**Hand-over after the visit: underwater drive for a rental fleet**

The customer rents out small underwater crawlers and hull-cleaning tools. It needs a sealed underwater gearmotor to turn their wheels and brushes. Hirers ram the machines into rock, jam them and bring them back scraped. The firm's own technicians open the drives between hires, and want to renew the shaft seals with hand tools. One worn shaft seal must not flood the motor.

What it must do:
- 3.6 N·m at 167 rpm at the shaft, continuously, both ways without end stops, with short peaks of 5.4 N·m. It runs loaded only under water, and need not hold with the power off.
- Work 400 m down in sea water at 0 to 50 °C, for up to four weeks at a time.
- Bear 250 N sideways on the shaft, 10 mm out from the mounting face, and 100 N along it either way, besides the sea's own push.

What it must fit:
- A tunnel 70 mm across and 250 mm long, shaft and connector included, mating cable not. Mass in air: 1.5 kg at most.
- Brackets with four M5 screws on a 36 mm circle, against a flat face from which only the shaft stands out. Other frames grip the body in 52 mm split clamps.
- Wheel hubs with an 8 mm bore and a 1 mm flat, 15 mm long, held by an M3 end screw. The shaft stands 20 mm out.
- The fleet's 24 V controllers, which drive three-phase brushless motors with Hall sensors and give 5 A, or 7 A for short peaks.
- The fleet's 8-pin bulkhead connector: 7/16-20 UNF stem 12.7 mm long, 19 mm hexagon, 17 mm standing out.

They expect to take 300 a year.

We are a small subsea drive maker with CNC mills and lathes, grinding, assembly and a pressure tank. Our suppliers cover castings, forgings, mouldings, sheet metal, printing, gears, heat treatment and coatings, and catalogue motors, bearings, seals and connectors.

**Design reasoning**

## What 400 m puts on the drive

The pressure is 1,025 × 9.81 × 400 = 4.0 MPa, or 40 bar. On a 10 mm shaft that is 315 N inward. With 100 N of service load, the worst thrust is 415 N. The output is 3.6 N·m × 17.5 rad/s = 63 W.

## One line from wheel to cable

Shaft, seals, bearings, coupling, gearmotor and connector lie on one axis.

| Choice | Taken | Alternative, and why it loses |
|---|---|---|
| Reduction | Bought 42 mm planetary gearmotor, 24:1 | Worm gear: the 66 mm motor would lie across, and with two 3 mm walls needs 72 mm of the 70 mm tunnel |
| Inside | Dry | Oil-filled: must be refilled and bled at every seal change |
| Output | Separate shaft on its own bearings | The gearhead's shaft through the seals: its bearings stand 9.5 mm apart, so 250 N applied 20 mm ahead puts 250 × 29.5 / 9.5 = 780 N on an 8 mm bearing, with the sea's thrust on top |
| Coupling | Oldham | Rigid sleeve: passes thrust to the gearhead and forces two pairs of bearings into line |
| Housing | Aluminium 6061-T6 | 316 in the same shape: 120 cm³ × 5.3 g more is 0.64 kg, so 2.0 kg in all. Acetal: a 3 mm wall buckles near 1.5 MPa |

The gearmotor's face lies 66 mm behind the mounting face. Its 100 mm, 9 mm for plugs and leads and a 7 mm rear floor make a 182 mm body. The shaft, the connector and the 6 mm boss under it bring it to 225 mm.

## Two seals that a technician can push in

Two greased X-rings, 10.2 × 2.62 mm, run on the shaft in series. Each sits in an open gland of 14.8 mm, which squeezes it (2.62 − 2.4) / 2.62 = 8%. A closed groove would mean folding a small, thick ring into it. The first gland is in the front cap, shut by a bronze backing ring. The second is in a bronze carrier with its own O-ring, so water past the first seal still meets a barrier both along the shaft and round the carrier.

The cap's hole is 10.5 mm and the bronze lands are 10.25 mm. The shaft is estimated to move at most 0.12 mm at the face and 0.1 mm at the lands under the side load, so it should touch neither. This is still to be tested.

## Side load and thrust

Two 6000 C3 bearings stand 15 mm apart. The load acts 25.5 mm ahead of the front one and 40.5 mm ahead of the rear one, so the front one bears 250 × 40.5 / 15 = 675 N and the rear one 250 × 25.5 / 15 = 425 N.

Inward thrust runs from the shaft's collar through the inner rings and their spacer to the rear bearing and a circlip in the cap. One bearing takes 490 N of thrust, and the worst is 415 N, so no thrust bearing is fitted. If the first seal leaks, the sea pushes the carrier with 4.0 × π/4 × (22² − 10²) = 1.2 kN. That goes through the outer rings and their spacer, not the balls.

## Torque, link by link

| Link | Needed | Available |
|---|---|---|
| Motor | 3.6 / 24 = 0.15 N·m at 4,000 rpm, plus gear losses | Bought unit rated 3.6 N·m at its output, 4.1 A |
| Seals | Up to 0.2 N·m at full depth, estimated | Taken from that 3.6 N·m |
| Slider web, 4 mm | About 202 MPa at 5.6 N·m, seals' drag included, estimated | 280 MPa yield |
| Shaft at its flat | 144 MPa at 5.4 N·m with the side load | 380 MPa yield |

The shaft figure treats the flatted end as a 7 mm round: 80 MPa of torsion and 37 MPa of bending. Fatigue isn't shown: each turn under 250 N bends the 9.7 mm relief behind the collar by ±62 MPa, before any notch factor. That has to be worked out before release. The coupling takes 0.4 mm of offset, and 1 mm of end clearance keeps thrust off the gearhead.

## Getting 35 W into the water

The motor draws 24 × 4.1 = 98 W and delivers 63 W. The housing is bored 42.5 mm round the 42 mm case for 93.5 mm. Through 0.25 mm of air, with the heat spread along the whole case, the drop is 35 / (0.026 × 0.0123 / 0.00025) = 27 K. A 46 mm bore throughout would make the gap eight times as thick.

## Walls, flanges and caps

The waist is 52 mm for the clamps. Its thinnest wall is 3 mm, over the 46 mm front bore: 2 × 4.0 × 26² / (26² − 23²) = 37 MPa, against about 240 MPa. Buckling of a long tube would need about 35 MPa of pressure.

An M4 thread with 1.5 mm of metal on each side, outside the 46 mm bore, gives the 60 mm flange. Each cap has a spigot with two O-rings, and the sea presses both caps home. Every hole that the sea reaches is blind or lies outside the O-rings, except the shaft's hole, which has the two seals, and the connector's port and the bleed screw's hole, which have an O-ring each.

## Pieces, materials and processes

At 300 a year nothing carries a mould or die. All made pieces are round, so they start on the lathe.

| Piece | Material | Process and what it asks |
|---|---|---|
| Housing | 6061-T6 | Turned from thick tube, end holes jig-drilled, hard anodised |
| Front cap | 6061-T6 | Turned, milled, hard anodised; gland and seats bored in one chucking |
| Rear cap | 6061-T6 | Turned, milled, hard anodised |
| Motor adapter | 6061-T6 | Turned, milled, anodised; socket and pilot in one chucking |
| Output shaft | 316 | Turned, milled, ground; reliefs for the wheel |
| Backing ring, seal carrier | Phosphor bronze | Turned |
| Coupling slider | Phosphor bronze | Turned, slot and notches milled in one set-up |
| Coupling hub | 42CrMo4 | Turned from heat-treated bar, dogs milled |
| Bearing spacer | 303 | Turned, faced to length |
| Outer spacer | 6061-T6 | Turned, faced to the same length within 0.02 mm |

Aluminium threads that the sea reaches are tapped 0.1 mm over, because the 45 µm coat fills most of that.

Bought: gearmotor, bearings, circlips, seals, screws, acetal dowels, leads with their sleeves and plugs, and connector.

## Eight leads that let the rear cap lift

Three phase leads and five Hall leads run from the connector to two keyed, latching plugs on the motor's board. Each group lies in a curled sleeve, so the cap lifts 40 mm before the plugs must be undone. The leads bear 7 A and the connector's pins 7.5 A. No lead crosses a moving joint.

## Assembly and seal change

1. Push the first X-ring, backing ring and loaded carrier into the front cap.
2. Press the bearings onto the shaft, with the loose spacers between them, fit its circlip, ease it through the seals, fit the bore circlip and lay the slider on the tang.
3. Fix hub and adapter to the gearmotor. Slide the adapter over the cap's boss, watching the dogs enter the slider through an 8 mm sight hole.
4. Fit four radial screws. The gearmotor covers any axial ones.
5. Slide this cartridge into the housing and screw it down. Join the plugs, close the rear cap and test under pressure.

For new seals, the bleed screw is opened before any other. Then two M4 screws jack off the rear cap, the plugs come out, and the cartridge leaves by the front. With adapter, slider and bore circlip off, the spindle draws out with its bearings still on it.

If water leaks in at depth, the seals can shut its pressure in on the way up: 4.0 × π/4 × 46² = 6.6 kN, which can throw a cap at the technician as its screws come out. So the rear cap has an M4 bleed screw beside the connector, with an O-ring under its head, and the technicians' service sheet must begin with it. One turn lifts the head 0.7 mm, more than the O-ring's squeeze of 0.2 mm, and the pressure leaves past the thread. Six turns still hold the screw against 4.0 × π/4 × 7.6² = 180 N.

## Check against the brief

| Target | Verdict |
|---|---|
| 3.6 N·m at 167 rpm at the shaft | Missed: the seals take part of it, and at full depth may leave 3.4 N·m. The gearmotor must be one rated 3.6 + 0.2 = 3.8 N·m at 167 rpm, which draws about 4.3 A and may be longer: 25 mm and 0.15 kg are left for it. The seals' drag must be measured before it is chosen |
| 5.4 N·m peaks | To be tested: gearhead, slider web and set screws |
| Rammed and jammed by hirers | Open: at 7 A a jam gives about 3.6 × 7 / 4.1 = 6.1 N·m, and the rotor's momentum adds to it. Gears, coupling and shaft have to be worked out for that, and the bearings for a blow whose force the customer must give |
| Both ways, no end stops | Met: nothing in the drive limits its turn |
| 24 V; 5 A, 7 A peak | About 4.3 A with the stronger gearmotor, met; peak, with the seals' 0.2 N·m, estimated at 4.1 × 5.6 / 3.6 = 6.4 A, to be tested |
| 400 m | Housing wall met by calculation; seals rated 50 bar, connector 60 bar; whole drive to be tested |
| 250 N sideways, 100 N along | Thrust alone within the limit, 415 of 490 N; both loads together, and the shaft's movement at the seals, to be tested; the shaft's fatigue has to be worked out |
| 0 to 50 °C | To be tested at 50 °C: the case reaches at least 50 + 27 = 77 °C, which the gearmotor's maker must allow |
| Four weeks in the sea | To be tested |
| 70 × 250 mm | Met as drawn: 60 × 225 mm; open until the stronger gearmotor's length is known |
| 1.5 kg | Met as drawn: 1.35 kg; open likewise for its mass |
| Bracket, clamp, hub, controller, connector | Met: four M5 on 36 mm in a flat face; 52 mm waist; 8 mm shaft end, 1 × 15 mm flat, M3; three phases with Hall sensors; 8 pins, 7/16-20 UNF port |
| One worn shaft seal | To be tested in the tank: the second seal and the carrier's O-ring must hold alone |
| Seals renewed with hand tools | To be tested: the carrier has no puller thread, and must get one if it can't be drawn by hand |
| 300 a year | Bar work and bought parts suit it; capacity isn't shown, and needs the machine hours per drive |

Weak spots: there is no anode, so a deep scrape through the anodising bares aluminium next to stainless steel; one has to be added. The mounting threads have no inserts, and their screws need jointing paste. The connector and the bleed screw have only one O-ring each, and the bleed screw protects only a technician who opens it first, so both caps must be marked with a warning, which the model lacks. With the power off, a load can turn the drive backward.

The stronger gearmotor is not in the model that follows yet, and holds up its release.

design.py (build123d, millimetres) builds the pieces and their assembly, and ends with product, the parts list, where each made piece names the folder of its shop programs. Its other words: bodies: what moves as one, the first standing still; joins: how the copies of a body hold; joints: a tree, each at 0 in the pose drawn; flexible: thin and springy; couples: gears, screws, belts and cables; cables: drawn only; order: each copy with the way it comes from, and how far; show: about six seconds of the product at work; stands: false if it is held, hung or bolted down; mounted: what a wall, door or bench holds; yearly: how many are made in a year; spec: the ratings, loads, sizes and flows of such a product; drives: what moves each axis; tools: tool points with their payload; unit: two parts of one bought reducer or screw. Part 1 of 2:

FILE: design.py
"""Sealed underwater gearmotor: brushless, 24 V, 24:1, 3.6 N m at 167 rpm, for 400 m of sea water.

Every piece is built about Z, which runs from the shaft's end toward the connector.
A name that ends in _AT is a depth behind the front face, unless its comment says otherwise.
"""

import math

from build123d import *


# Body
BODY_L = 182
FLANGE_D = 60
FLANGE_L = 12.5
WAIST_D = 52  # takes a split clamp
WAIST_R = 1
CAP_T = 5.5
HOUSING_L = BODY_L - 2 * CAP_T
EDGE = 0.3  # broken edges
SEAM = 0.2  # the edges where cap and flange meet
LEAD = 0.5  # lead-in chamfers
CORNER_R = 0.5  # turned inside corners
ROLL = 22
FLAT_TURN = 4

# Threads, ISO metric coarse but for the connector's. Those that the sea reaches are tapped 0.1 over, and anodised.
PORT_D = 11.11  # 7/16-20 UNF, the stem of micro circular subsea connectors
PITCH = {3: 0.5, 4: 0.7, 5: 0.8, PORT_D: 1.27}
MOUTH = 0.3  # a tapped hole's countersink, over its thread
POINT = 118  # drill points

# Rim screws, ISO 4762 M4, and the mounting holes in line with them
SCREWS = 4
RIM_M = 4
RIM_PCD = 53
RIM_SCREW_L = 8
RIM_CLEAR_D = 4.5
RIM_TAP, RIM_DRILL = 8, 9.5
POCKET_W = 8
POCKET_DEEP = 4.2  # the heads lie 0.2 under the mounting face
MOUNT_M = 5
MOUNT_PCD = 36
MOUNT_TAP, MOUNT_DRILL = 8, 10.5
JACKS, JACK_TURN = 2, 135  # M4 threads through the rear cap's plate, where screws push it off its O-rings
JACK_TAP = CAP_T + 2.5 * PITCH[RIM_M]  # right through

# Dowels, which clock both caps and the adapter until the screws are in. They are acetal, and their holes anodised, as the sea reaches two of them.
DOWEL_D, DOWEL_L = 3, 6
DOWEL_IN, DOWEL_PRESS = 3.5, 0.02  # each is also shut in by the piece over it
DOWEL_CORE_D, DOWEL_DRILL = 2.8, 4.2
DOWEL_SLIP_D, DOWEL_SLIP_DEEP = 3.4, 3
DOWEL_TURN = 45  # midway between two screws

# Bores and static seals: O-rings 43 x 1.5, squeezed 20%, and 23% once anodised
SEAL_BORE_D = 46  # H8
MOTOR_BORE_D = 42.5  # close round the motor, to take its heat
FRONT_BORE_L, REAR_BORE_L = 62, 12
RAMP_L, RAMP_ANGLE = 1.5, 20  # lead-in for O-rings
RAMP_H = RAMP_L * math.tan(math.radians(RAMP_ANGLE))
PLAY, SLIP = 0.05, 0.03  # of faces that slide, and of the gearmotor's pilot and shaft
SPIGOT_D = SEAL_BORE_D - 0.15  # the anodising takes 0.09 of this play
SPIGOT_L = 9
SPIGOT_END = CAP_T + SPIGOT_L
ORING_D, ORING_CORD = 43, 1.5
ORING_GROOVE_D, ORING_GROOVE_W = 43.6, 2
ORING_GROOVE_DEEP = (SEAL_BORE_D - ORING_GROOVE_D) / 2  # of every O-ring, from the face that it seals on
ORING_GROOVES_AT = (CAP_T + 2, CAP_T + 5.5)  # behind each cap's face

# Output shaft, from bright drawn bar that yields at 380 MPa
SHAFT_D = 10
SEAT_D = SHAFT_D + 0.01  # m5, for the 6000 bearings
SHAFT_OUT = 20
STEP_OUT = 1.2
STEP_RAMP_L, STEP_RAMP_H = 0.8, 0.4  # lead-in for the seals
END_D = 8
FLAT_L, FLAT_DEEP = 15, 1
END_M = 3
END_TAP, END_DRILL = 8, 10
COLLAR_D, COLLAR_L = 13, 1
RELIEF_D, RELIEF_W = 9.7, 0.9  # run-out for the grinding wheel

# Shaft seals: X-rings 10.2 x 2.62, greased, in open rotary glands that squeeze them 8 to 9%.
# The sea-side one lies in the cap, against a backing ring; the second lies in a carrier, which has an O-ring of its own.
# Ring and carrier are bronze and stay dry. The sea's push on them goes through the bearings' outer rings to the bore ring.
SHAFT_HOLE_D = 10.5  # 0.23 clear of the shaft once anodised; the rated side load moves it 0.12 at most
LAND_D = 10.25  # in backing ring and carrier, where the shaft moves 0.1 at most
XRING_CORD = 2.62
GLAND_D, GLAND_W = 14.8, 2.8
GLAND_LAND = 1.2
GLAND_RAMP_L, GLAND_RAMP_H = 0.7, 0.35  # lead-in for the rings
BACKING_D, BACKING_T, BACKING_PLAY = 21.5, 2, 0.1
GREASE_ROOM = 1  # a chamfer in the backing ring, between the two seals
BACKING_AT = GLAND_LAND + GLAND_W
GLANDS_AT = (GLAND_LAND, BACKING_AT + BACKING_T)
GLAND_END = BACKING_AT + GLAND_LAND - BACKING_PLAY
SEAL_SEAT_D, SEAL_PLAY = 22, 0.1  # the anodising takes half of this play
SEAL_ORING_D, SEAL_ORING_Z = 19, 0.8  # O-ring 19 x 1.5, and its groove behind the carrier's face
SEAL_SEAT_END = GLANDS_AT[1] + 3.8
RECESS_AT = GLANDS_AT[1] + GLAND_W + GLAND_LAND
RECESS_D = 15  # clears the collar

# Output bearings 6000 C3, held by circlips DIN 471 10 x 1 and DIN 472 26 x 1.2. Each bears 490 N of thrust.
BEARING_D, BEARING_W = 26, 8  # seat J7
INNER_RING_D, OUTER_RING_BORE = 15.1, 15.7  # balls, cage and shields are drawn as part of the outer ring
ABUT_D, ABUT_H = 22.5, 0.5  # the rims that bear on the outer rings alone
SLEEVE_D = BEARING_D - 2 * PLAY  # of the outer spacer and the carrier's flange
SPACER_BORE, SPACER_L = 10.1, 7  # inner and outer spacer are of one length within 0.02
OUTER_SPACER_BORE = COLLAR_D + 0.5  # the inner spacer keeps it near the middle on its way in
BEARING_AT = 11.5
SPACER_AT = BEARING_AT + BEARING_W
BEARINGS_AT = (BEARING_AT, SPACER_AT + SPACER_L)
CLIP_PLAY = 0.1  # both rings still seat behind the longest stack
CLIP_AT = BEARINGS_AT[1] + BEARING_W + CLIP_PLAY
CLIP_T, CLIP_SLOT, SHAFT_CLIP_D = 1, 1.1, 9.6  # on the shaft
BORE_CLIP_T, BORE_CLIP_SLOT, BORE_CLIP_D = 1.2, 1.3, 27.2  # in the cap
BOSS_END = CLIP_AT + BORE_CLIP_SLOT + 1.8

# Oldham coupling: two dogs of the hub drive a greased slider, whose slot, square to them, drives the shaft's tang.
# It takes 0.4 of offset either way, and passes no thrust to the gearhead. The dogs find their notches from 1.3 off.
COUPLING_D, SLIDER_T = 24, 5.5
SLOT_W, SLOT_L, SLOT_R = 6, 11.5, 1.6
DOG_BORE, DOG_NOTCH_FLOOR = 19, 7  # between the dogs, and from the axis to their notches
DOG_LEAD = 1
TANG_T = SLOT_W - PLAY  # the dogs are as thick
TANG_AT = CLIP_AT + CLIP_SLOT + 0.8
SHAFT_END = TANG_AT + SLIDER_T
END_PLAY = 1
HUB_AT = TANG_AT + END_PLAY
WEB_T, VENT_D = 1, 4
SOCKET_DEEP = 17
SOCKET_FLOOR = SLIDER_T + WEB_T
HUB_L = SOCKET_FLOOR + SOCKET_DEEP
SET_M, SET_L, SET_TAP = 5, 8, 10.5  # ISO 4026
SETS_Z = (SOCKET_FLOOR + 4.5, SOCKET_FLOOR + 12)  # both on the flat

# The bought gearmotor, with the catalogue face of a 42 mm planetary gearhead
MOTOR_D, MOTOR_L = 42, 100
MOTOR_PILOT_D, MOTOR_PILOT_L = 25, 2.5
MOTOR_SHAFT_D, MOTOR_SHAFT_L = 8, 22
MOTOR_FLAT_L, MOTOR_FLAT_DEEP = 16, 1
MOTOR_M, MOTOR_PCD, MOTOR_TURN, MOTOR_TAP = 4, 32, 45, 8
MOTOR_SCREW_L, MOTOR_CLEAR_D = 10, 4.5  # ISO 4762 M4
MOTOR_AT = HUB_AT + SOCKET_FLOOR + MOTOR_SHAFT_L
SOCKET_D = MOTOR_SHAFT_D + SLIP

# Motor adapter: it slides over the front cap's boss, and four radial screws hold it
ADAPTER_D, ADAPTER_BORE, ADAPTER_FLOOR = 45.6, 40, 5
ADAPTER_L = MOTOR_AT - SPIGOT_END
BOSS_D = ADAPTER_BORE - PLAY
RADIAL_M, RADIAL_SCREW_L, RADIAL_HEAD_D = 3, 8, 6.72  # ISO 10642 M3
RADIAL_CLEAR_D, RADIAL_SUNK = 3.4, 0.3
RADIAL_AT = SPACER_AT + SPACER_L / 2
UNDERCUT_D, UNDERCUT_W = 26.6, 4.5  # between the bearings, where the radial threads run out
KEY_AT = SPIGOT_END + 3  # the radial dowel
NOTCH_W, NOTCH_L = DOWEL_D + 0.2, 5
RADIAL_TAP = (BOSS_D - UNDERCUT_D) / 2 + 2.5 * PITCH[RADIAL_M]  # right through
SIGHT_D, SIGHT_TURN = 8, -90  # a hole through which the dogs are seen to enter the slider

# Inside the gearmotor; depths here are behind its own face
Z_SUN_1, Z_PLANET_1, MODULE_1 = 15, 21, 0.6  # first stage, 4.8:1
Z_SUN_2, Z_PLANET_2, MODULE_2 = 12, 18, 0.7  # second stage, 5:1
Z_RING_1, Z_RING_2 = Z_SUN_1 + 2 * Z_PLANET_1, Z_SUN_2 + 2 * Z_PLANET_2
RATIO_1, RATIO_2 = 1 + Z_RING_1 / Z_SUN_1, 1 + Z_RING_2 / Z_SUN_2
ORBIT_1, ORBIT_2 = MODULE_1 * (Z_SUN_1 + Z_PLANET_1) / 2, MODULE_2 * (Z_SUN_2 + Z_PLANET_2) / 2
PLANETS, PLANET_PIN_D = 3, 4
BACKLASH, GEAR_GAP = 0.06, 0.2
CARRIER_D, RING_RELIEF_D = 29, 36
RING_AT, STAGE_2_AT, CARRIER_AT, STAGE_1_AT, FRONT_SHIELD_AT = 12, 16, 24, 27.5, 34
CAN_AT, STATOR_AT, STATOR_L, REAR_SHIELD_AT, END_COVER_AT = 41, 48, 32, 86, 91
SMALL_BEARING_D, SMALL_BEARING_W = 16, 5  # 688 in the gearhead, 625 in the motor
STATOR_D, YOKE_D, STATOR_BORE, SHOE_T = 39, 33, 19, 1.2
SLOTS, TOOTH_W, SLOT_MOUTH = 6, 5, 2
COIL_T = 2.4
TAIL_D, TAIL_R, TAIL_TURN = 1.2, 12, 15  # the three phase ends, which run to the board
ROTOR_D, ROTOR_SHAFT_D = 18, 5
SENSOR_MAGNET_D, SENSOR_MAGNET_L = 12, 1.5
BOARD_AT, BOARD_T = 94.5, 1.2

# Connector: its insert sits on a step, and only the leads pass the stem, which keeps 1.6 of wall under its thread
REAR_FLOOR, REAR_RECESS_D = 7, 38
PORT_BOSS_D, PORT_BOSS_H = 24, 6
STEM_L, STEM_BORE = 12.7, 6.4
CONNECTOR_AF, CONNECTOR_HEX_L = 19, 5
CONNECTOR_D, CONNECTOR_OUT = 12, 17
INSERT_D, INSERT_SUNK, INSERT_STEP, POTTING = 7.6, 6, 2, 0.05
FACE_RING_D = 13  # O-ring 13 x 1.5
CONTACTS, CONTACT_D, CONTACT_PCD = 8, 1, 4.5  # size 20, for 7.5 A

# Bleed screw, ISO 7380 M4, which lets out trapped pressure before a cap is opened.
# Its head clears the connector's boss by 0.1 past the fillet, and its hole the wall of the rear cap's recess.
BLEED_M, BLEED_L, BLEED_HEAD_D, BLEED_HEAD_H = 4, 6, 7.6, 2.2
BLEED_R, BLEED_TURN = 16.4, 225
BLEED_RING_D, BLEED_CORD = 4, 1  # O-ring 4 x 1, squeezed 20%
BLEED_SEAT_D, BLEED_SEAT_DEEP = 6.6, 0.8
BLEED_TAP = REAR_FLOOR - BLEED_SEAT_DEEP + 2.5 * PITCH[BLEED_M]  # right through

# Side-entry latching plugs, which lie flat on the motor's board: 3 mm pitch (Micro-Fit class) for the phases, 2 mm for the Hall sensors
PLUG_WAYS = {"phase": (3, 3, 0), "hall": (5, 2, 180)}  # contacts, pitch, place round the axis
PLUG_LENGTHS = {"phase": (9.9, 14, 17.6), "hall": (8, 8.5, 11.5)}  # socket, plug, both mated
SOCKET_W, PLUG_H, SOCKET_WALL = 12.6, 4.4, 0.7  # the same for both
PLUG_X, PLUG_Y = 7, 4  # the middle of the face that the leads leave
LATCH_W, LATCH_T, LATCH_H, CATCH_L, CATCH_H = 3, 0.8, 7, 1.5, 0.8
PLUG_AT = BOARD_AT + BOARD_T

# Leads: a phase loom and a Hall loom, each in a sleeve that is shrunk on a former and keeps its curl.
# They draw out as a double helix, so that the rear cap lifts by 40, and lie down again inside its recess.
WIRE_D, WIRE_BEND = 1.1, 3.4  # 22 AWG in ETFE, for 7 A and 150 C
LAY_R = 1  # of the leads about their loom's middle
LOOM_D, LOOM_WALL = 3.2, 0.3
COIL_R, COIL_START, COIL_END = 14, 150, 270
GATHER_TURN, GATHER_LOW, GATHER_SLOPE = 115, 1, 12  # where the leads of a plug come together, just under the coil
LOOM_BEND = WIRE_BEND + LAY_R
STEM_END = BODY_L + PORT_BOSS_H - STEM_L
COIL_AT = STEM_END - LOOM_BEND
HOOK_END = LOOM_D / 2 + LOOM_BEND  # from the axis, where a loom starts to rise into the stem
HOOK_R = (COIL_R**2 - HOOK_END**2) / (2 * COIL_R)  # of the turn from the coil toward the axis
HOOK_TURN = math.degrees(math.atan(HOOK_R / HOOK_END))

BASE = (Align.CENTER, Align.CENTER, Align.MIN)
TOP = (Align.CENTER, Align.CENTER, Align.MAX)


def polar(r, angle):
    return r * math.cos(math.radians(angle)), r * math.sin(math.radians(angle))


def circle_of(pcd, count=SCREWS, start=0):
    return [polar(pcd / 2, start + 360 * k / count) for k in range(count)]


def point_length(d):
    return d / 2 / math.tan(math.radians(POINT / 2))


def half_section(*corners):
    """The sketch of a turned shape, from (diameter, z) corners."""
    with BuildSketch(Plane.XZ) as section:
        with BuildLine():
            Polyline([(d / 2, z) for d, z in corners], close=True)
        make_face()
    return section.sketch


def ring_section(bore, d, z0, z1):
    return half_section((bore, z0), (d, z0), (d, z1), (bore, z1))


def slot_section(width, deep):
    """The sketch of a slot along X in the end face z = 0, with its lead-in."""
    with BuildSketch(Plane.YZ) as section:
        Rectangle(width, 2 * deep)
        Trapezoid(width + 2 * LEAD, LEAD, 45, align=(Align.CENTER, Align.MIN))
    return section.sketch


def tenon_section(lead):
    """What is milled off both sides of the end z = 0 to leave a tang or dogs along X, with their lead-in."""
    with BuildSketch(Plane.YZ) as section:
        Rectangle(2 * COUPLING_D, SLIDER_T, align=(Align.CENTER, Align.MIN))
        with Locations((0, lead)):
            Rectangle(TANG_T, SLIDER_T, align=(Align.CENTER, Align.MIN), mode=Mode.SUBTRACT)
            Trapezoid(TANG_T, lead, 45, rotation=180, align=(Align.CENTER, Align.MIN), mode=Mode.SUBTRACT)
    return section.sketch


def rims(builder, *places):
    """The round edges about the axis at each (diameter, z)."""
    rounds = builder.edges().filter_by(GeomType.CIRCLE)
    return [e for e in rounds for d, z in places if abs(2 * e.radius - d) < 1e-4 and (e.arc_center - Vector(0, 0, z)).length < 1e-4]


def blind_hole(d, deep, core, drilled, mouth=2 * EDGE):
    """A countersunk hole along +Z, tapped or reamed to d, with the drill's point under it."""
    step = [(d, deep), (core, deep)] if core < d else []
    with BuildPart(mode=Mode.PRIVATE) as hole:
        revolve(half_section((0, -1), (d + mouth + 2, -1), (d, mouth / 2), *step, (core, drilled), (0, drilled + point_length(core))), Axis.Z)
    return hole.part


def tapped_hole(m, deep, drilled):
    return blind_hole(m, deep, m - PITCH[m], drilled, MOUTH)


def mouth_of(d, z):
    """The corners of a lead-in for a seal, from the bore d out to its mouth at z."""
    return (d, z - GLAND_RAMP_L), (d + 2 * GLAND_RAMP_H, z)


def dowel_hole():
    return blind_hole(DOWEL_D - DOWEL_PRESS, DOWEL_IN, DOWEL_CORE_D, DOWEL_DRILL)


def radial(d, z, angle):
    """A place on a cylinder, with its Z toward the axis."""
    return Rot(0, 0, angle) * Location((d / 2, 0, z), (0, -90, 0))


RADIAL_TURNS = [360 * k / SCREWS for k in range(SCREWS)]
JACK_HOLES = circle_of(RIM_PCD, JACKS, JACK_TURN)
BLEED_PLACE = polar(BLEED_R, BLEED_TURN)
TAILS = [polar(TAIL_R, k * TAIL_TURN) for k in (-1, 0, 1)]


# Made pieces


def make_housing():
    far = HOUSING_L - FLANGE_L
    mouth = SEAL_BORE_D + 2 * RAMP_H
    step = (SEAL_BORE_D - MOTOR_BORE_D) / 2  # 45 degree cones lead the motor into its bore
    with BuildPart() as housing:
        revolve(half_section((0, 0), (FLANGE_D, 0), (FLANGE_D, FLANGE_L), (WAIST_D, FLANGE_L), (WAIST_D, far), (FLANGE_D, far), (FLANGE_D, HOUSING_L), (0, HOUSING_L)), Axis.Z)
        fillet(rims(housing, (WAIST_D, FLANGE_L), (WAIST_D, far)), WAIST_R)
        chamfer(rims(housing, (FLANGE_D, FLANGE_L), (FLANGE_D, far)), EDGE)
        chamfer(rims(housing, (FLANGE_D, 0), (FLANGE_D, HOUSING_L)), SEAM)
        bore = half_section(
            (0, 0), (mouth, 0), (SEAL_BORE_D, RAMP_L), (SEAL_BORE_D, FRONT_BORE_L), (MOTOR_BORE_D, FRONT_BORE_L + step),
            (MOTOR_BORE_D, HOUSING_L - REAR_BORE_L - step), (SEAL_BORE_D, HOUSING_L - REAR_BORE_L), (SEAL_BORE_D, HOUSING_L - RAMP_L), (mouth, HOUSING_L), (0, HOUSING_L))
        revolve(bore, Axis.Z, mode=Mode.SUBTRACT)
        with Locations(Location(), Location((0, 0, HOUSING_L), (180, 0, 0))):
            with Locations(*circle_of(RIM_PCD)):
                add(tapped_hole(RIM_M, RIM_TAP, RIM_DRILL), mode=Mode.SUBTRACT)
            with Locations(polar(RIM_PCD / 2, DOWEL_TURN)):
                add(dowel_hole(), mode=Mode.SUBTRACT)
    return housing.part


def cap_blank():
    """What both caps share: plate, spigot with two O-ring grooves, screw pockets and dowel hole."""
    with BuildPart() as cap:
        revolve(half_section((0, 0), (FLANGE_D, 0), (FLANGE_D, CAP_T), (SPIGOT_D, CAP_T), (SPIGOT_D, SPIGOT_END), (0, SPIGOT_END)), Axis.Z)
        chamfer(rims(cap, (FLANGE_D, 0)), EDGE)
        chamfer(rims(cap, (FLANGE_D, CAP_T)), SEAM)
        chamfer(rims(cap, (SPIGOT_D, SPIGOT_END)), LEAD)
        fillet(rims(cap, (SPIGOT_D, CAP_T)), CORNER_R)
        for z in ORING_GROOVES_AT:
            revolve(ring_section(ORING_GROOVE_D, FLANGE_D, z, z + ORING_GROOVE_W), Axis.Z, mode=Mode.SUBTRACT)
        with BuildSketch():
            with PolarLocations(RIM_PCD / 2 + POCKET_W / 2, SCREWS):
                SlotCenterToCenter(POCKET_W, POCKET_W)
        extrude(amount=POCKET_DEEP, mode=Mode.SUBTRACT)
        with PolarLocations(RIM_PCD / 2, SCREWS):
            Cylinder(RIM_CLEAR_D / 2, CAP_T, align=BASE, mode=Mode.SUBTRACT)
        with Locations(Location((*polar(RIM_PCD / 2, DOWEL_TURN), CAP_T), (180, 0, 0))):
            add(blind_hole(DOWEL_SLIP_D, DOWEL_SLIP_DEEP, DOWEL_SLIP_D, DOWEL_SLIP_DEEP), mode=Mode.SUBTRACT)
    return cap.part


def make_front_cap():
    blank = cap_blank()
    with BuildPart() as cap:
        add(blank)
        revolve(ring_section(0, BOSS_D, SPIGOT_END, BOSS_END), Axis.Z)
        bore = half_section(
            (0, 0), (SHAFT_HOLE_D, 0), (SHAFT_HOLE_D, GLAND_LAND), (GLAND_D, GLAND_LAND), *mouth_of(GLAND_D, GLAND_END),
            (SEAL_SEAT_D, GLAND_END), *mouth_of(SEAL_SEAT_D, SEAL_SEAT_END), (BEARING_D, SEAL_SEAT_END), (BEARING_D, BOSS_END), (0, BOSS_END))
        revolve(bore, Axis.Z, mode=Mode.SUBTRACT)
        chamfer(rims(cap, (BOSS_D, BOSS_END), (BEARING_D, BOSS_END)), LEAD)
        chamfer(rims(cap, (SHAFT_HOLE_D, 0)), SEAM / 2)
        fillet(rims(cap, (BOSS_D, SPIGOT_END)), CORNER_R)
        revolve(ring_section(0, UNDERCUT_D, RADIAL_AT - UNDERCUT_W / 2, RADIAL_AT + UNDERCUT_W / 2), Axis.Z, mode=Mode.SUBTRACT)
        revolve(ring_section(0, BORE_CLIP_D, CLIP_AT, CLIP_AT + BORE_CLIP_SLOT), Axis.Z, mode=Mode.SUBTRACT)
        with Locations(*circle_of(MOUNT_PCD)):
            add(tapped_hole(MOUNT_M, MOUNT_TAP, MOUNT_DRILL), mode=Mode.SUBTRACT)
        with Locations(*[radial(BOSS_D, RADIAL_AT, turn) for turn in RADIAL_TURNS]):
            add(tapped_hole(RADIAL_M, RADIAL_TAP, RADIAL_TAP + 1), mode=Mode.SUBTRACT)
        with Locations(radial(BOSS_D, KEY_AT, DOWEL_TURN)):
            add(dowel_hole(), mode=Mode.SUBTRACT)
    return cap.part


def make_rear_cap():
    blank = cap_blank()
    with BuildPart() as cap:
        add(blank)
        revolve(ring_section(0, PORT_BOSS_D, -PORT_BOSS_H, 0), Axis.Z)
        port = half_section((0, -PORT_BOSS_H), (PORT_D, -PORT_BOSS_H), (PORT_D, REAR_FLOOR), (REAR_RECESS_D, REAR_FLOOR), (REAR_RECESS_D, SPIGOT_END), (0, SPIGOT_END))
        revolve(port, Axis.Z, mode=Mode.SUBTRACT)
        fillet(rims(cap, (REAR_RECESS_D, REAR_FLOOR), (PORT_BOSS_D, 0)), CORNER_R)
        chamfer(rims(cap, (REAR_RECESS_D, SPIGOT_END), (PORT_BOSS_D, -PORT_BOSS_H)), LEAD)
        chamfer(rims(cap, (PORT_D, -PORT_BOSS_H)), MOUTH / 2)
        with Locations(*JACK_HOLES):
            add(tapped_hole(RIM_M, JACK_TAP, JACK_TAP + 1), mode=Mode.SUBTRACT)
        with Locations(BLEED_PLACE):
            Cylinder(BLEED_SEAT_D / 2, BLEED_SEAT_DEEP, align=BASE, mode=Mode.SUBTRACT)
        with Locations((*BLEED_PLACE, BLEED_SEAT_DEEP)):
            add(tapped_hole(BLEED_M, BLEED_TAP, BLEED_TAP + 1), mode=Mode.SUBTRACT)
    return cap.part


def make_motor_adapter():
    floor = ADAPTER_L - ADAPTER_FLOOR
    with BuildPart() as adapter:
        revolve(half_section((ADAPTER_BORE, 0), (ADAPTER_D, 0), (ADAPTER_D, ADAPTER_L), (MOTOR_PILOT_D, ADAPTER_L), (MOTOR_PILOT_D, floor), (ADAPTER_BORE, floor)), Axis.Z)
        chamfer(rims(adapter, (ADAPTER_BORE, 0), (ADAPTER_D, ADAPTER_L), (MOTOR_PILOT_D, ADAPTER_L)), LEAD)
        chamfer(rims(adapter, (ADAPTER_D, 0), (MOTOR_PILOT_D, floor)), EDGE)
        fillet(rims(adapter, (ADAPTER_BORE, floor)), CORNER_R)
        with Locations(*[(x, y, floor) for x, y in circle_of(MOTOR_PCD, start=MOTOR_TURN)]):
            Cylinder(MOTOR_CLEAR_D / 2, ADAPTER_FLOOR, align=BASE, mode=Mode.SUBTRACT)
        with Locations(*[radial(ADAPTER_D, RADIAL_AT - SPIGOT_END, turn) * Rot(180, 0, 0) for turn in RADIAL_TURNS]):
            CounterSinkHole(RADIAL_CLEAR_D / 2, RADIAL_HEAD_D / 2 + RADIAL_SUNK, ADAPTER_D - ADAPTER_BORE, 90)
        extrude(Rot(0, 0, DOWEL_TURN) * slot_section(NOTCH_W, NOTCH_L), ADAPTER_D, mode=Mode.SUBTRACT)
        with Locations(radial(ADAPTER_D, SHAFT_END - SPIGOT_END, SIGHT_TURN)):
            Cylinder(SIGHT_D / 2, ADAPTER_D - ADAPTER_BORE, align=BASE, mode=Mode.SUBTRACT)
    return adapter.part


def make_output_shaft():
    collar = BEARING_AT - COLLAR_L
    with BuildPart() as shaft:
        outline = half_section(
            (0, -SHAFT_OUT), (END_D, -SHAFT_OUT), (END_D, -STEP_OUT), (SHAFT_D - 2 * STEP_RAMP_H, -STEP_OUT), (SHAFT_D, STEP_RAMP_L - STEP_OUT),
            (SHAFT_D, collar), (COLLAR_D, collar), (COLLAR_D, BEARING_AT), (SEAT_D, BEARING_AT), (SEAT_D, SHAFT_END), (0, SHAFT_END))
        revolve(outline, Axis.Z)
        chamfer(rims(shaft, (END_D, -SHAFT_OUT)), EDGE)
        chamfer(rims(shaft, (SEAT_D, SHAFT_END)), LEAD)
        fillet(rims(shaft, (END_D, -STEP_OUT)), CORNER_R)
        for z in (collar - RELIEF_W, BEARING_AT):
            revolve(ring_section(RELIEF_D, COLLAR_D, z, z + RELIEF_W), Axis.Z, mode=Mode.SUBTRACT)
        revolve(ring_section(SHAFT_CLIP_D, COLLAR_D, CLIP_AT, CLIP_AT + CLIP_SLOT), Axis.Z, mode=Mode.SUBTRACT)
        with Locations((0, FLAT_DEEP - END_D, -SHAFT_OUT)):
            Box(END_D, END_D, FLAT_L, align=BASE, mode=Mode.SUBTRACT)
        extrude(Location((0, 0, SHAFT_END), (180, 0, 0)) * tenon_section(EDGE), SHAFT_D, both=True, mode=Mode.SUBTRACT)
        with Locations((0, 0, -SHAFT_OUT)):
            add(tapped_hole(END_M, END_TAP, END_DRILL), mode=Mode.SUBTRACT)
    return shaft.part


def make_bearing_spacer():
    with BuildPart() as spacer:
        revolve(ring_section(SPACER_BORE, COLLAR_D, 0, SPACER_L), Axis.Z)
        chamfer(rims(spacer, (SPACER_BORE, 0), (SPACER_BORE, SPACER_L)), EDGE)
    return spacer.part


def make_outer_spacer():
    with BuildPart() as spacer:
        revolve(ring_section(OUTER_SPACER_BORE, SLEEVE_D, 0, SPACER_L), Axis.Z)
        for z in (0, SPACER_L - ABUT_H):
            revolve(ring_section(0, ABUT_D, z, z + ABUT_H), Axis.Z, mode=Mode.SUBTRACT)
        chamfer(rims(spacer, (SLEEVE_D, 0), (SLEEVE_D, SPACER_L)), EDGE)
    return spacer.part


def make_backing_ring():
    nose = GLAND_D - SEAL_PLAY
    with BuildPart() as ring:
        revolve(half_section((LAND_D, 0), (nose, 0), (nose, GLAND_LAND), (BACKING_D, GLAND_LAND), (BACKING_D, BACKING_T), (LAND_D, BACKING_T)), Axis.Z)
        chamfer(rims(ring, (LAND_D, BACKING_T)), GREASE_ROOM)
    return ring.part


def make_seal_carrier():
    """Its face z = 0 bears on the backing ring."""
    body = SEAL_SEAT_D - SEAL_PLAY
    flange, recess, back = (z - GLANDS_AT[1] for z in (SEAL_SEAT_END, RECESS_AT, BEARING_AT))
    with BuildPart() as carrier:
        revolve(half_section((0, 0), (body, 0), (body, flange), (SLEEVE_D, flange), (SLEEVE_D, back), (0, back)), Axis.Z)
        bore = half_section(
            (0, 0), (GLAND_D + 2 * GLAND_RAMP_H, 0), (GLAND_D, GLAND_RAMP_L), (GLAND_D, GLAND_W), (LAND_D, GLAND_W), (LAND_D, recess),
            (RECESS_D, recess), (RECESS_D, back - ABUT_H), (ABUT_D, back - ABUT_H), (ABUT_D, back), (0, back))
        revolve(bore, Axis.Z, mode=Mode.SUBTRACT)
        chamfer(rims(carrier, (body, 0), (SLEEVE_D, flange), (SLEEVE_D, back), (LAND_D, recess)), EDGE)
        revolve(ring_section(SEAL_SEAT_D - 2 * ORING_GROOVE_DEEP, SLEEVE_D, SEAL_ORING_Z, SEAL_ORING_Z + ORING_GROOVE_W), Axis.Z, mode=Mode.SUBTRACT)
    return carrier.part


def make_coupling_hub():
    with BuildPart() as hub:
        outline = half_section(
            (DOG_BORE, 0), (COUPLING_D, 0), (COUPLING_D, HUB_L), (SOCKET_D, HUB_L), (SOCKET_D, SOCKET_FLOOR),
            (VENT_D, SOCKET_FLOOR), (VENT_D, SLIDER_T), (DOG_BORE, SLIDER_T))
        revolve(outline, Axis.Z)
        chamfer(rims(hub, (COUPLING_D, 0), (COUPLING_D, HUB_L), (SOCKET_D, HUB_L)), LEAD)
        extrude(Rot(0, 0, 90) * tenon_section(DOG_LEAD), COUPLING_D, both=True, mode=Mode.SUBTRACT)
        with Locations(*[radial(COUPLING_D, z, -90) for z in SETS_Z]):
            add(tapped_hole(SET_M, SET_TAP, COUPLING_D / 2), mode=Mode.SUBTRACT)
    return hub.part


def make_coupling_slider():
    with BuildPart() as slider:
        revolve(ring_section(0, COUPLING_D, 0, SLIDER_T), Axis.Z)
        with BuildSketch():
            RectangleRounded(SLOT_L, SLOT_W, SLOT_R)
            with PolarLocations(DOG_NOTCH_FLOOR + SLOT_L / 2, 2, 90):
                RectangleRounded(SLOT_L, SLOT_W, SLOT_R)
        extrude(amount=SLIDER_T, mode=Mode.SUBTRACT)
        levels = slider.edges().group_by(Axis.Z)
        chamfer(levels[0] + levels[-1], EDGE)
    return slider.part


# Standard parts


def key_socket(across, z, deep):
    """Sinks a hexagon socket from z into the part that is being built."""
    with BuildSketch(Plane.XY.offset(z)) as hexagon:
        RegularPolygon(across / 2, 6, major_radius=False)
    extrude(hexagon.sketch, -deep, mode=Mode.SUBTRACT)


def cap_screw(m, length, head_d, key):
    with BuildPart() as screw:
        Cylinder(head_d / 2, m, align=BASE)
        Cylinder(m / 2, length, align=TOP)
        chamfer(rims(screw, (head_d, m), (m, -length)), m / 10)
        key_socket(key, m, 0.55 * m)
    return screw.part


def make_rim_screw():
    return cap_screw(RIM_M, RIM_SCREW_L, head_d=7, key=3)


def make_motor_screw():
    return cap_screw(MOTOR_M, MOTOR_SCREW_L, head_d=7, key=3)


def make_adapter_screw():
    with BuildPart() as screw:
        revolve(half_section((0, 0), (RADIAL_HEAD_D, 0), (RADIAL_M, (RADIAL_M - RADIAL_HEAD_D) / 2), (RADIAL_M, -RADIAL_SCREW_L), (0, -RADIAL_SCREW_L)), Axis.Z)
        chamfer(rims(screw, (RADIAL_M, -RADIAL_SCREW_L)), EDGE)
        key_socket(across=2, z=0, deep=1.3)
    return screw.part


def make_bleed_screw():
    with BuildPart() as screw:
        Cylinder(BLEED_HEAD_D / 2, BLEED_HEAD_H, align=BASE)
        Cylinder(BLEED_M / 2, BLEED_L, align=TOP)
        chamfer(rims(screw, (BLEED_HEAD_D, BLEED_HEAD_H)), 1.2)
        chamfer(rims(screw, (BLEED_M, -BLEED_L)), BLEED_M / 10)
        key_socket(across=2.5, z=BLEED_HEAD_H, deep=1.3)
    return screw.part


def make_set_screw():
    with BuildPart() as screw:
        Cylinder(SET_M / 2, SET_L, align=TOP)
        chamfer(rims(screw, (SET_M, -SET_L)), 0.6)
        key_socket(across=2.5, z=0, deep=2.3)
    return screw.part


def make_dowel():
    with BuildPart() as dowel:
        Cylinder(DOWEL_D / 2, DOWEL_L, align=BASE)
        chamfer(dowel.edges().filter_by(GeomType.CIRCLE), EDGE)
    return dowel.part


def bearing_ring(bore, d, width, broken):
    with BuildPart() as ring:
        revolve(ring_section(bore, d, 0, width), Axis.Z)
        chamfer(rims(ring, (broken, 0), (broken, width)), EDGE)
    return ring.part


def make_bearing_inner_ring():
    return bearing_ring(SHAFT_D, INNER_RING_D, BEARING_W, SHAFT_D)


def make_bearing_outer_ring():
    return bearing_ring(OUTER_RING_BORE, BEARING_D, BEARING_W, BEARING_D)


def make_shaft_circlip():
    inner, back, lug, lug_w, gap, eye = SHAFT_CLIP_D / 2, 1.8, 3.3, 3, 2.4, 1.5  # DIN 471
    across = (gap + lug_w) / 2
    with BuildPart() as clip:
        with BuildSketch() as flat:
            with Locations((0, 0.2 * back)):
                Circle(inner + 0.8 * back)  # it thins toward its lugs
            with Locations((-across, -0.6 * inner), (across, -0.6 * inner)):
                Rectangle(lug_w, inner + lug, align=(Align.CENTER, Align.MAX))
            Circle(inner + lug, mode=Mode.INTERSECT)
            Circle(inner, mode=Mode.SUBTRACT)
            Rectangle(gap, inner + 2 * lug, align=(Align.CENTER, Align.MAX), mode=Mode.SUBTRACT)
            fillet(flat.vertices(), 0.15 * back)
            with Locations(*[(side * across, -math.sqrt((inner + lug - eye) ** 2 - across**2)) for side in (-1, 1)]):
                Circle(eye / 2, mode=Mode.SUBTRACT)
        extrude(amount=CLIP_T)
    return clip.part


def make_bore_ring():
    outer, back, lug, gap, eye = BORE_CLIP_D / 2, 2.8, 4.7, 5.3, 2  # DIN 472
    reach, across = outer - lug + eye, gap / 2 + eye
    turn = math.asin(across / reach)
    with BuildPart() as ring:
        with BuildSketch() as flat:
            Circle(outer + back)
            with Locations((0, -0.2 * back)):
                Circle(outer - 0.8 * back, mode=Mode.SUBTRACT)  # it thins toward its lugs
            with Locations(Rot(0, 0, math.degrees(turn)) * Pos(-gap / 4, -outer)):
                Rectangle(2 * eye + gap / 2, 2 * lug)
            mirror(about=Plane.YZ)
            Circle(outer, mode=Mode.INTERSECT)
            Rectangle(gap, 2 * outer, align=(Align.CENTER, Align.MAX), mode=Mode.SUBTRACT)
            fillet(flat.vertices(), 0.2 * back)
            with Locations(*[(side * across, -reach * math.cos(turn)) for side in (-1, 1)]):
                Circle(eye / 2, mode=Mode.SUBTRACT)
        extrude(amount=BORE_CLIP_T)
    return ring.part


def o_ring(bore, cord=ORING_CORD):
    with BuildPart() as ring:
        Torus((bore + cord) / 2, cord / 2)
    return ring.part


def make_cap_o_ring():
    return o_ring(ORING_D)


def make_carrier_o_ring():
    return o_ring(SEAL_ORING_D)


def make_connector_o_ring():
    return o_ring(FACE_RING_D)


def make_bleed_o_ring():
    return o_ring(BLEED_RING_D, BLEED_CORD)


def make_shaft_seal():
    lobe = XRING_CORD / 5
    with BuildPart() as seal:
        with BuildSketch(Plane.XZ):
            with Locations(((SHAFT_D + GLAND_D) / 4, 0)):  # at its fitted diameter, pressed into both shaft and gland
                RectangleRounded(XRING_CORD, XRING_CORD, lobe)
                with PolarLocations(XRING_CORD / 2 + lobe, 4):
                    Circle(1.5 * lobe, mode=Mode.SUBTRACT)
        revolve(axis=Axis.Z)
    return seal.part


# The bought gearmotor, in its own coordinates; its tie screws, thrust washers and contacts are left out


def gear_outline(module, teeth, inner=False, turn=0):
    """Involute teeth of 20 degrees, one of them at the angle turn; with inner, the room inside a ring gear."""
    pressure, pitch = math.radians(20), module * teeth / 2
    base = pitch * math.cos(pressure)
    root, tip = (pitch - 0.8 * module, pitch + 1.25 * module) if inner else (pitch - 1.25 * module, pitch + module)
    thick = math.pi * module / 2 + (BACKLASH if inner else -BACKLASH)
    start = max(root, base)

    def flank(r, middle, side):
        slope = math.acos(min(base / r, 1))
        return polar(r, middle + side * math.degrees(thick / 2 / pitch + math.tan(pressure) - pressure - math.tan(slope) + slope))

    with BuildSketch() as outline:
        with BuildLine():
            for k in range(teeth):
                middle, after = turn + 360 * k / teeth, turn + 360 * (k + 1) / teeth
                for side in (-1, 1):
                    ThreePointArc(*[flank(r, middle, side) for r in (start, (start + tip) / 2, tip)])
                Line(flank(tip, middle, -1), flank(tip, middle, 1))
                gap = [flank(start, middle, 1), flank(root, middle, 1), flank(root, after, -1), flank(start, after, -1)]
                Polyline(gap if root < base else gap[1:3])
        make_face()
    return outline.sketch


def make_gearhead_cover():
    front, rear, pilot = SMALL_BEARING_W - MOTOR_PILOT_L, RING_AT - SMALL_BEARING_W, MOTOR_PILOT_D - SLIP
    with BuildPart() as cover:
        revolve(half_section((SMALL_BEARING_D, -MOTOR_PILOT_L), (pilot, -MOTOR_PILOT_L), (pilot, 0), (MOTOR_D, 0), (MOTOR_D, RING_AT), (SMALL_BEARING_D, RING_AT)), Axis.Z)
        revolve(ring_section(SMALL_BEARING_D - 3, SMALL_BEARING_D, front, rear), Axis.Z)
        chamfer(rims(cover, (pilot, -MOTOR_PILOT_L), (MOTOR_D, 0), (MOTOR_D, RING_AT)), EDGE)
        with Locations(*circle_of(MOTOR_PCD, start=MOTOR_TURN)):
            Cylinder(MOTOR_M / 2, MOTOR_TAP, align=BASE, mode=Mode.SUBTRACT)
    return cover.part


def make_gearhead_bearing():
    return bearing_ring(MOTOR_SHAFT_D + PLAY, SMALL_BEARING_D, SMALL_BEARING_W, SMALL_BEARING_D)


def make_ring_gear():
    with BuildPart() as ring:
        revolve(ring_section(0, MOTOR_D, RING_AT, FRONT_SHIELD_AT), Axis.Z)
        for z0, z1 in ((RING_AT, STAGE_2_AT), (CARRIER_AT, STAGE_1_AT)):
            revolve(ring_section(0, RING_RELIEF_D, z0, z1), Axis.Z, mode=Mode.SUBTRACT)
        extrude(Pos(0, 0, STAGE_2_AT) * gear_outline(MODULE_2, Z_RING_2, True, 180 / Z_RING_2), CARRIER_AT - STAGE_2_AT, dir=(0, 0, 1), mode=Mode.SUBTRACT)
        extrude(Pos(0, 0, STAGE_1_AT) * gear_outline(MODULE_1, Z_RING_1, True), FRONT_SHIELD_AT - STAGE_1_AT, dir=(0, 0, 1), mode=Mode.SUBTRACT)
    return ring.part


def make_output_carrier():
    plate = RING_AT + GEAR_GAP
    with BuildPart() as carrier:
        revolve(half_section((0, -MOTOR_SHAFT_L), (MOTOR_SHAFT_D, -MOTOR_SHAFT_L), (MOTOR_SHAFT_D, plate), (CARRIER_D, plate), (CARRIER_D, STAGE_2_AT), (0, STAGE_2_AT)), Axis.Z)
        chamfer(rims(carrier, (MOTOR_SHAFT_D, -MOTOR_SHAFT_L)), LEAD)
        with Locations((0, MOTOR_FLAT_DEEP - MOTOR_SHAFT_D, -MOTOR_SHAFT_L)):
            Box(MOTOR_SHAFT_D, MOTOR_SHAFT_D, MOTOR_FLAT_L, align=BASE, mode=Mode.SUBTRACT)
        with BuildSketch(Plane.XY.offset(STAGE_2_AT)):
            with PolarLocations(ORBIT_2, PLANETS):
                Circle(PLANET_PIN_D / 2)
        extrude(amount=CARRIER_AT - STAGE_2_AT - GEAR_GAP)
    return carrier.part


def make_middle_carrier():
    with BuildPart() as carrier:
        revolve(ring_section(0, CARRIER_D, CARRIER_AT, STAGE_1_AT), Axis.Z)
        extrude(Pos(0, 0, CARRIER_AT) * gear_outline(MODULE_2, Z_SUN_2), CARRIER_AT - STAGE_2_AT - GEAR_GAP, dir=(0, 0, -1))
        with BuildSketch(Plane.XY.offset(STAGE_1_AT)):
            with PolarLocations(ORBIT_1, PLANETS):
                Circle(PLANET_PIN_D / 2)
        extrude(amount=FRONT_SHIELD_AT - STAGE_1_AT - GEAR_GAP)
    return carrier.part


def planet(outline, room):
    with BuildPart() as gear:
        extrude(outline, room - 2 * GEAR_GAP, dir=(0, 0, 1))
        Hole((PLANET_PIN_D + BACKLASH) / 2)
    return gear.part


def make_first_planet():
    return planet(gear_outline(MODULE_1, Z_PLANET_1), FRONT_SHIELD_AT - STAGE_1_AT)


def make_second_planet():
    return planet(gear_outline(MODULE_2, Z_PLANET_2, turn=180 / Z_PLANET_2), CARRIER_AT - STAGE_2_AT)


def make_motor_case():
    seat, shoulder = CAN_AT - SMALL_BEARING_W, SMALL_BEARING_D - 4
    with BuildPart() as case:
        revolve(half_section((shoulder, FRONT_SHIELD_AT), (MOTOR_D, FRONT_SHIELD_AT), (MOTOR_D, REAR_SHIELD_AT), (STATOR_D, REAR_SHIELD_AT),
                             (STATOR_D, CAN_AT), (SMALL_BEARING_D, CAN_AT), (SMALL_BEARING_D, seat), (shoulder, seat)), Axis.Z)
        chamfer(rims(case, (MOTOR_D, FRONT_SHIELD_AT), (MOTOR_D, REAR_SHIELD_AT)), EDGE)
    return case.part


def make_motor_bearing():
    return bearing_ring(ROTOR_SHAFT_D + PLAY, SMALL_BEARING_D, SMALL_BEARING_W, SMALL_BEARING_D)


def make_motor_stator():
    with BuildPart() as stator:
        with BuildSketch(Plane.XY.offset(STATOR_AT)):
            Circle(STATOR_D / 2)
            Circle(YOKE_D / 2, mode=Mode.SUBTRACT)
            Circle(STATOR_BORE / 2 + SHOE_T)
            with PolarLocations(YOKE_D / 4, SLOTS):
                Rectangle(YOKE_D / 2, TOOTH_W)
            Circle(STATOR_BORE / 2, mode=Mode.SUBTRACT)
            with PolarLocations(STATOR_BORE / 2, SLOTS, 180 / SLOTS):
                Rectangle(4 * SHOE_T, SLOT_MOUTH, mode=Mode.SUBTRACT)
        extrude(amount=STATOR_L)
    return stator.part


def make_motor_winding():
    inner, outer = STATOR_BORE / 2 + SHOE_T, math.sqrt((YOKE_D / 2) ** 2 - (TOOTH_W / 2 + COIL_T) ** 2)
    ring = STATOR_AT + STATOR_L + COIL_T
    with BuildPart() as winding:
        for k in range(SLOTS):
            with BuildSketch(Plane.YZ.rotated((0, 0, 360 * k / SLOTS)).offset(inner)):
                with Locations((0, STATOR_AT + STATOR_L / 2)):
                    RectangleRounded(TOOTH_W + 2 * COIL_T, STATOR_L + 3 * COIL_T, 1.5 * COIL_T)
                    Rectangle(TOOTH_W, STATOR_L, mode=Mode.SUBTRACT)
            extrude(amount=outer - inner)
        revolve(ring_section(2 * (TAIL_R - TAIL_D), 2 * (TAIL_R + TAIL_D), ring, ring + COIL_T), Axis.Z)  # end turns, star point and phase ends, drawn as one ring
        with Locations(*[(x, y, ring) for x, y in TAILS]):
            Cylinder(TAIL_D / 2, BOARD_AT - ring, align=BASE)
    return winding.part


def make_motor_rotor():
    magnet = END_COVER_AT + GEAR_GAP
    with BuildPart() as rotor:
        revolve(ring_section(0, ROTOR_SHAFT_D, FRONT_SHIELD_AT, magnet), Axis.Z)
        revolve(ring_section(0, ROTOR_D, STATOR_AT, STATOR_AT + STATOR_L), Axis.Z)
        revolve(ring_section(0, SENSOR_MAGNET_D, magnet, magnet + SENSOR_MAGNET_L), Axis.Z)
        extrude(Pos(0, 0, FRONT_SHIELD_AT) * gear_outline(MODULE_1, Z_SUN_1), FRONT_SHIELD_AT - STAGE_1_AT - GEAR_GAP, dir=(0, 0, -1))
    return rotor.part


def make_motor_end_shield():
    with BuildPart() as shield:
        revolve(half_section((SMALL_BEARING_D, REAR_SHIELD_AT), (MOTOR_D, REAR_SHIELD_AT), (MOTOR_D, MOTOR_L), (STATOR_D, MOTOR_L), (STATOR_D, BOARD_AT),
                             (RING_RELIEF_D, BOARD_AT), (RING_RELIEF_D, END_COVER_AT), (SMALL_BEARING_D, END_COVER_AT)), Axis.Z)
        chamfer(rims(shield, (MOTOR_D, MOTOR_L)), LEAD)
        with Locations(*[(x, y, REAR_SHIELD_AT) for x, y in TAILS]):
            Cylinder(TAIL_D, END_COVER_AT - REAR_SHIELD_AT, align=BASE, mode=Mode.SUBTRACT)
    return shield.part


def plug_nose(kind):
    """A plug's nose seen along its contacts, with the corner cut off that keys it."""
    ways, pitch, _ = PLUG_WAYS[kind]
    with BuildSketch(Plane.XZ) as outline:
        with Locations((0, PLUG_H / 2)):
            Rectangle(ways * pitch + 1, PLUG_H - 2 * SOCKET_WALL)
        chamfer(outline.vertices().group_by(Axis.X)[0].sort_by(Axis.Y)[0], SOCKET_WALL)
    return outline.sketch


def plug_place(kind):
    """Its origin is on the board, under the plug's back; the leads leave along Y."""
    return Rot(0, 0, PLUG_WAYS[kind][2]) * Pos(PLUG_X, PLUG_Y, PLUG_AT)


def plug_travel(kind):
    socket_l, plug_l, mated = PLUG_LENGTHS[kind]
    return socket_l + plug_l - mated


def make_hall_board():
    with BuildPart() as board:
        revolve(ring_section(0, STATOR_D, BOARD_AT, BOARD_AT + BOARD_T), Axis.Z)
    return board.part


def make_hall_sensor():
    with BuildPart() as sensor:
        Box(1.6, 2.9, 1.1, align=TOP)  # SOT-23
    return sensor.part


def socket(kind):
    length, _, mated = PLUG_LENGTHS[kind]
    mouth = length - mated
    with BuildPart() as body:
        with Locations((0, mouth, 0)):
            Box(SOCKET_W, length, PLUG_H, align=(Align.CENTER, Align.MAX, Align.MIN))
        extrude(Pos(0, mouth, 0) * plug_nose(kind), plug_travel(kind), dir=(0, -1, 0), mode=Mode.SUBTRACT)
        with BuildSketch(Plane.YZ):
            with Locations((mouth, PLUG_H)):
                Polygon((0, 0), (-CATCH_L, CATCH_H), (-CATCH_L, 0), align=None)  # the catch for the latch
        extrude(amount=LATCH_W / 2, both=True)
    return body.part


def make_phase_socket():
    return socket("phase")


def make_hall_socket():
    return socket("hall")


def plug(kind):
    ways, pitch, _ = PLUG_WAYS[kind]
    length, _, mated = PLUG_LENGTHS[kind]
    mouth = length - mated
    hook, tip, under = mouth - CATCH_L, mouth - 2 * CATCH_L, PLUG_H + CATCH_H + SEAM
    with BuildPart() as body:
        Box(ways * pitch + 1, -mouth, PLUG_H, align=(Align.CENTER, Align.MAX, Align.MIN))
        extrude(Pos(0, mouth, 0) * plug_nose(kind), plug_travel(kind), dir=(0, -1, 0))
        chamfer(body.edges().group_by(Axis.Y)[0], SEAM)
        with BuildSketch(Plane.YZ):  # the latch: thumb piece, arm and hook
            Polygon((0, PLUG_H), (0, LATCH_H), (-CATCH_L, LATCH_H), (-CATCH_L, under + LATCH_T), (tip, under + LATCH_T), (tip, under),
                    (hook, PLUG_H + SEAM), (hook, under), (-LATCH_T, under), (-LATCH_T, PLUG_H), align=None)
        extrude(amount=LATCH_W / 2, both=True)
    return body.part


def make_phase_plug():
    return plug("phase")


def make_hall_plug():
    return plug("hall")


def make_loom_sleeve():
    leave = COIL_END - HOOK_TURN
    with BuildPart() as sleeve:
        with BuildLine() as curl:
            coil = CenterArc((0, 0), COIL_R, COIL_START, leave - COIL_START)
            CenterArc(polar(COIL_R - HOOK_R, leave), HOOK_R, leave, 90 + HOOK_TURN)
        with BuildSketch(Plane(coil @ 0, z_dir=coil % 0)):
            Circle(LOOM_D / 2 + LOOM_WALL)
            Circle(LOOM_D / 2, mode=Mode.SUBTRACT)
        sweep(path=curl.wire())
    return sleeve.part


# The bought bulkhead connector: its sealing face is z = 0, and its stem points inward


def make_connector_shell():
    with BuildPart() as shell:
        with BuildSketch():
            RegularPolygon(CONNECTOR_AF / 2, 6, major_radius=False)
        extrude(amount=-CONNECTOR_HEX_L)
        Cylinder(CONNECTOR_D / 2, CONNECTOR_OUT, align=TOP)  # the thread for the locking sleeve, which holds the user's cable, is left plain
        Cylinder(PORT_D / 2, STEM_L, align=BASE)
        Hole(STEM_BORE / 2)
        revolve(ring_section(0, INSERT_D, -CONNECTOR_OUT, -INSERT_STEP), Axis.Z, mode=Mode.SUBTRACT)
        chamfer(rims(shell, (CONNECTOR_D, -CONNECTOR_OUT), (INSERT_D, -CONNECTOR_OUT), (PORT_D, STEM_L), (STEM_BORE, STEM_L)), LEAD)
        revolve(ring_section(FACE_RING_D, FACE_RING_D + 2 * ORING_GROOVE_W, -ORING_GROOVE_DEEP, 0), Axis.Z, mode=Mode.SUBTRACT)
    return shell.part

def make_connector_insert():
    face = INSERT_SUNK - CONNECTOR_OUT
    with BuildPart() as insert:
        revolve(ring_section(0, INSERT_D - POTTING, face, -INSERT_STEP), Axis.Z)
        with PolarLocations(CONTACT_PCD / 2, CONTACTS):
            Hole((CONTACT_D + POTTING) / 2)
        with Locations((0, 0, face)):
            Cylinder(CONTACT_PCD / 4, INSERT_SUNK - 1, 270, align=(None, None, Align.MAX))  # keys the mating plug
    return insert.part


def make_connector_pin():
    with BuildPart() as pin:
        revolve(ring_section(0, CONTACT_D, INSERT_SUNK / 4 - CONNECTOR_OUT, -INSERT_STEP), Axis.Z)
    return pin.part


# Places

AXIS = Location((0, 0, FLANGE_D / 2), (-90, 0, 0))
FRONT = AXIS * Rot(0, 0, ROLL)
REAR = FRONT * Location((0, 0, BODY_L), (180, 0, 0))
PORT = REAR * Pos(0, 0, -PORT_BOSS_H)
SPINDLE = AXIS * Rot(0, 0, FLAT_TURN)
MOTOR = FRONT * Pos(0, 0, MOTOR_AT)
GEARS = SPINDLE * Pos(0, 0, MOTOR_AT)
FLIP = Rot(180, 0, 0)
FIRST_PLANETS = [GEARS * Pos(0, 0, STAGE_1_AT + GEAR_GAP) * place for place in PolarLocations(ORBIT_1, PLANETS)]
SECOND_PLANETS = [GEARS * Pos(0, 0, STAGE_2_AT + GEAR_GAP) * place for place in PolarLocations(ORBIT_2, PLANETS)]
ADAPTER_SCREWS = [FRONT * radial(ADAPTER_D - 2 * RADIAL_SUNK, RADIAL_AT, turn) * FLIP for turn in RADIAL_TURNS]
KEY = FRONT * radial(BOSS_D - 2 * DOWEL_IN, KEY_AT, DOWEL_TURN) * FLIP
SET_SCREWS = [SPINDLE * radial(MOTOR_SHAFT_D - 2 * MOTOR_FLAT_DEEP + 2 * SET_L, HUB_AT + z, -90) * FLIP for z in SETS_Z]

if __name__ == "__main__":
    rim_screw, motor_screw, adapter_screw, dowel = make_rim_screw(), make_motor_screw(), make_adapter_screw(), make_dowel()
    inner_ring, outer_ring, shaft_seal, cap_o_ring = make_bearing_inner_ring(), make_bearing_outer_ring(), make_shaft_seal(), make_cap_o_ring()
    first_planet, second_planet, sensor = make_first_planet(), make_second_planet(), make_hall_sensor()
    gearhead_bearing, motor_bearing, pin, set_screw = make_gearhead_bearing(), make_motor_bearing(), make_connector_pin(), make_set_screw()
    loom_sleeve = make_loom_sleeve()
    assembly = Compound(children=[
        FRONT * Pos(0, 0, CAP_T) * make_housing(),  # Housing-1
        FRONT * make_front_cap(),  # Front cap-1
        REAR * make_rear_cap(),  # Rear cap-1
        *[end * Pos(x, y, POCKET_DEEP) * FLIP * rim_screw for end in (FRONT, REAR) for x, y in circle_of(RIM_PCD)],  # Rim screw
        *[end * Pos(*polar(RIM_PCD / 2, DOWEL_TURN), CAP_T + DOWEL_IN - DOWEL_L) * dowel for end in (FRONT, REAR)],  # Dowel
        KEY * dowel,  # Dowel-3
        *[end * Pos(0, 0, z + ORING_GROOVE_W / 2) * cap_o_ring for end in (FRONT, REAR) for z in ORING_GROOVES_AT],  # Cap O-ring
        *[FRONT * Pos(0, 0, z + GLAND_W / 2) * shaft_seal for z in GLANDS_AT],  # Shaft seal
        FRONT * Pos(0, 0, BACKING_AT) * make_backing_ring(),  # Backing ring-1
        FRONT * Pos(0, 0, GLANDS_AT[1]) * make_seal_carrier(),  # Seal carrier-1
        FRONT * Pos(0, 0, GLANDS_AT[1] + SEAL_ORING_Z + ORING_GROOVE_W / 2) * make_carrier_o_ring(),  # Carrier O-ring-1
        SPINDLE * make_output_shaft(),  # Output shaft-1
        *[SPINDLE * Pos(0, 0, z) * inner_ring for z in BEARINGS_AT],  # Bearing inner ring
        *[FRONT * Pos(0, 0, z) * outer_ring for z in BEARINGS_AT],  # Bearing outer ring
        SPINDLE * Pos(0, 0, SPACER_AT) * make_bearing_spacer(),  # Bearing spacer-1
        FRONT * Pos(0, 0, SPACER_AT) * make_outer_spacer(),  # Outer spacer-1
        SPINDLE * Pos(0, 0, CLIP_AT) * make_shaft_circlip(),  # Shaft circlip-1
        FRONT * Pos(0, 0, CLIP_AT) * make_bore_ring(),  # Bore ring-1
        SPINDLE * Pos(0, 0, TANG_AT) * make_coupling_slider(),  # Coupling slider-1
        SPINDLE * Pos(0, 0, HUB_AT) * make_coupling_hub(),  # Coupling hub-1
        *[place * set_screw for place in SET_SCREWS],  # Set screw
        FRONT * Pos(0, 0, SPIGOT_END) * make_motor_adapter(),  # Motor adapter-1
        *[place * adapter_screw for place in ADAPTER_SCREWS],  # Adapter screw
        *[MOTOR * Pos(x, y, -ADAPTER_FLOOR) * FLIP * motor_screw for x, y in circle_of(MOTOR_PCD, start=MOTOR_TURN)],  # Motor screw
        MOTOR * make_gearhead_cover(),  # Gearhead cover-1
        *[MOTOR * Pos(0, 0, z) * gearhead_bearing for z in (-MOTOR_PILOT_L, RING_AT - SMALL_BEARING_W)],  # Gearhead bearing
        GEARS * make_ring_gear(),  # Ring gear-1
        GEARS * make_output_carrier(),  # Output carrier-1
        *[place * second_planet for place in SECOND_PLANETS],  # Second planet
        GEARS * make_middle_carrier(),  # Middle carrier-1
        *[place * first_planet for place in FIRST_PLANETS],  # First planet
        MOTOR * make_motor_case(),  # Motor case-1
        *[MOTOR * Pos(0, 0, z) * motor_bearing for z in (CAN_AT - SMALL_BEARING_W, REAR_SHIELD_AT)],  # Motor bearing
        MOTOR * make_motor_stator(),  # Motor stator-1
        MOTOR * make_motor_winding(),  # Motor winding-1
        GEARS * make_motor_rotor(),  # Motor rotor-1
        MOTOR * make_motor_end_shield(),  # Motor end shield-1
        MOTOR * make_hall_board(),  # Hall board-1
        *[MOTOR * Pos(0, 0, BOARD_AT) * place * sensor for place in PolarLocations(SENSOR_MAGNET_D / 2 - 1, 3)],  # Hall sensor
        MOTOR * plug_place("phase") * make_phase_socket(),  # Phase socket-1
        MOTOR * plug_place("hall") * make_hall_socket(),  # Hall socket-1
        MOTOR * plug_place("phase") * make_phase_plug(),  # Phase plug-1
        MOTOR * plug_place("hall") * make_hall_plug(),  # Hall plug-1
        *[FRONT * Rot(0, 0, turn) * Pos(0, 0, COIL_AT) * loom_sleeve for _, _, turn in PLUG_WAYS.values()],  # Loom sleeve
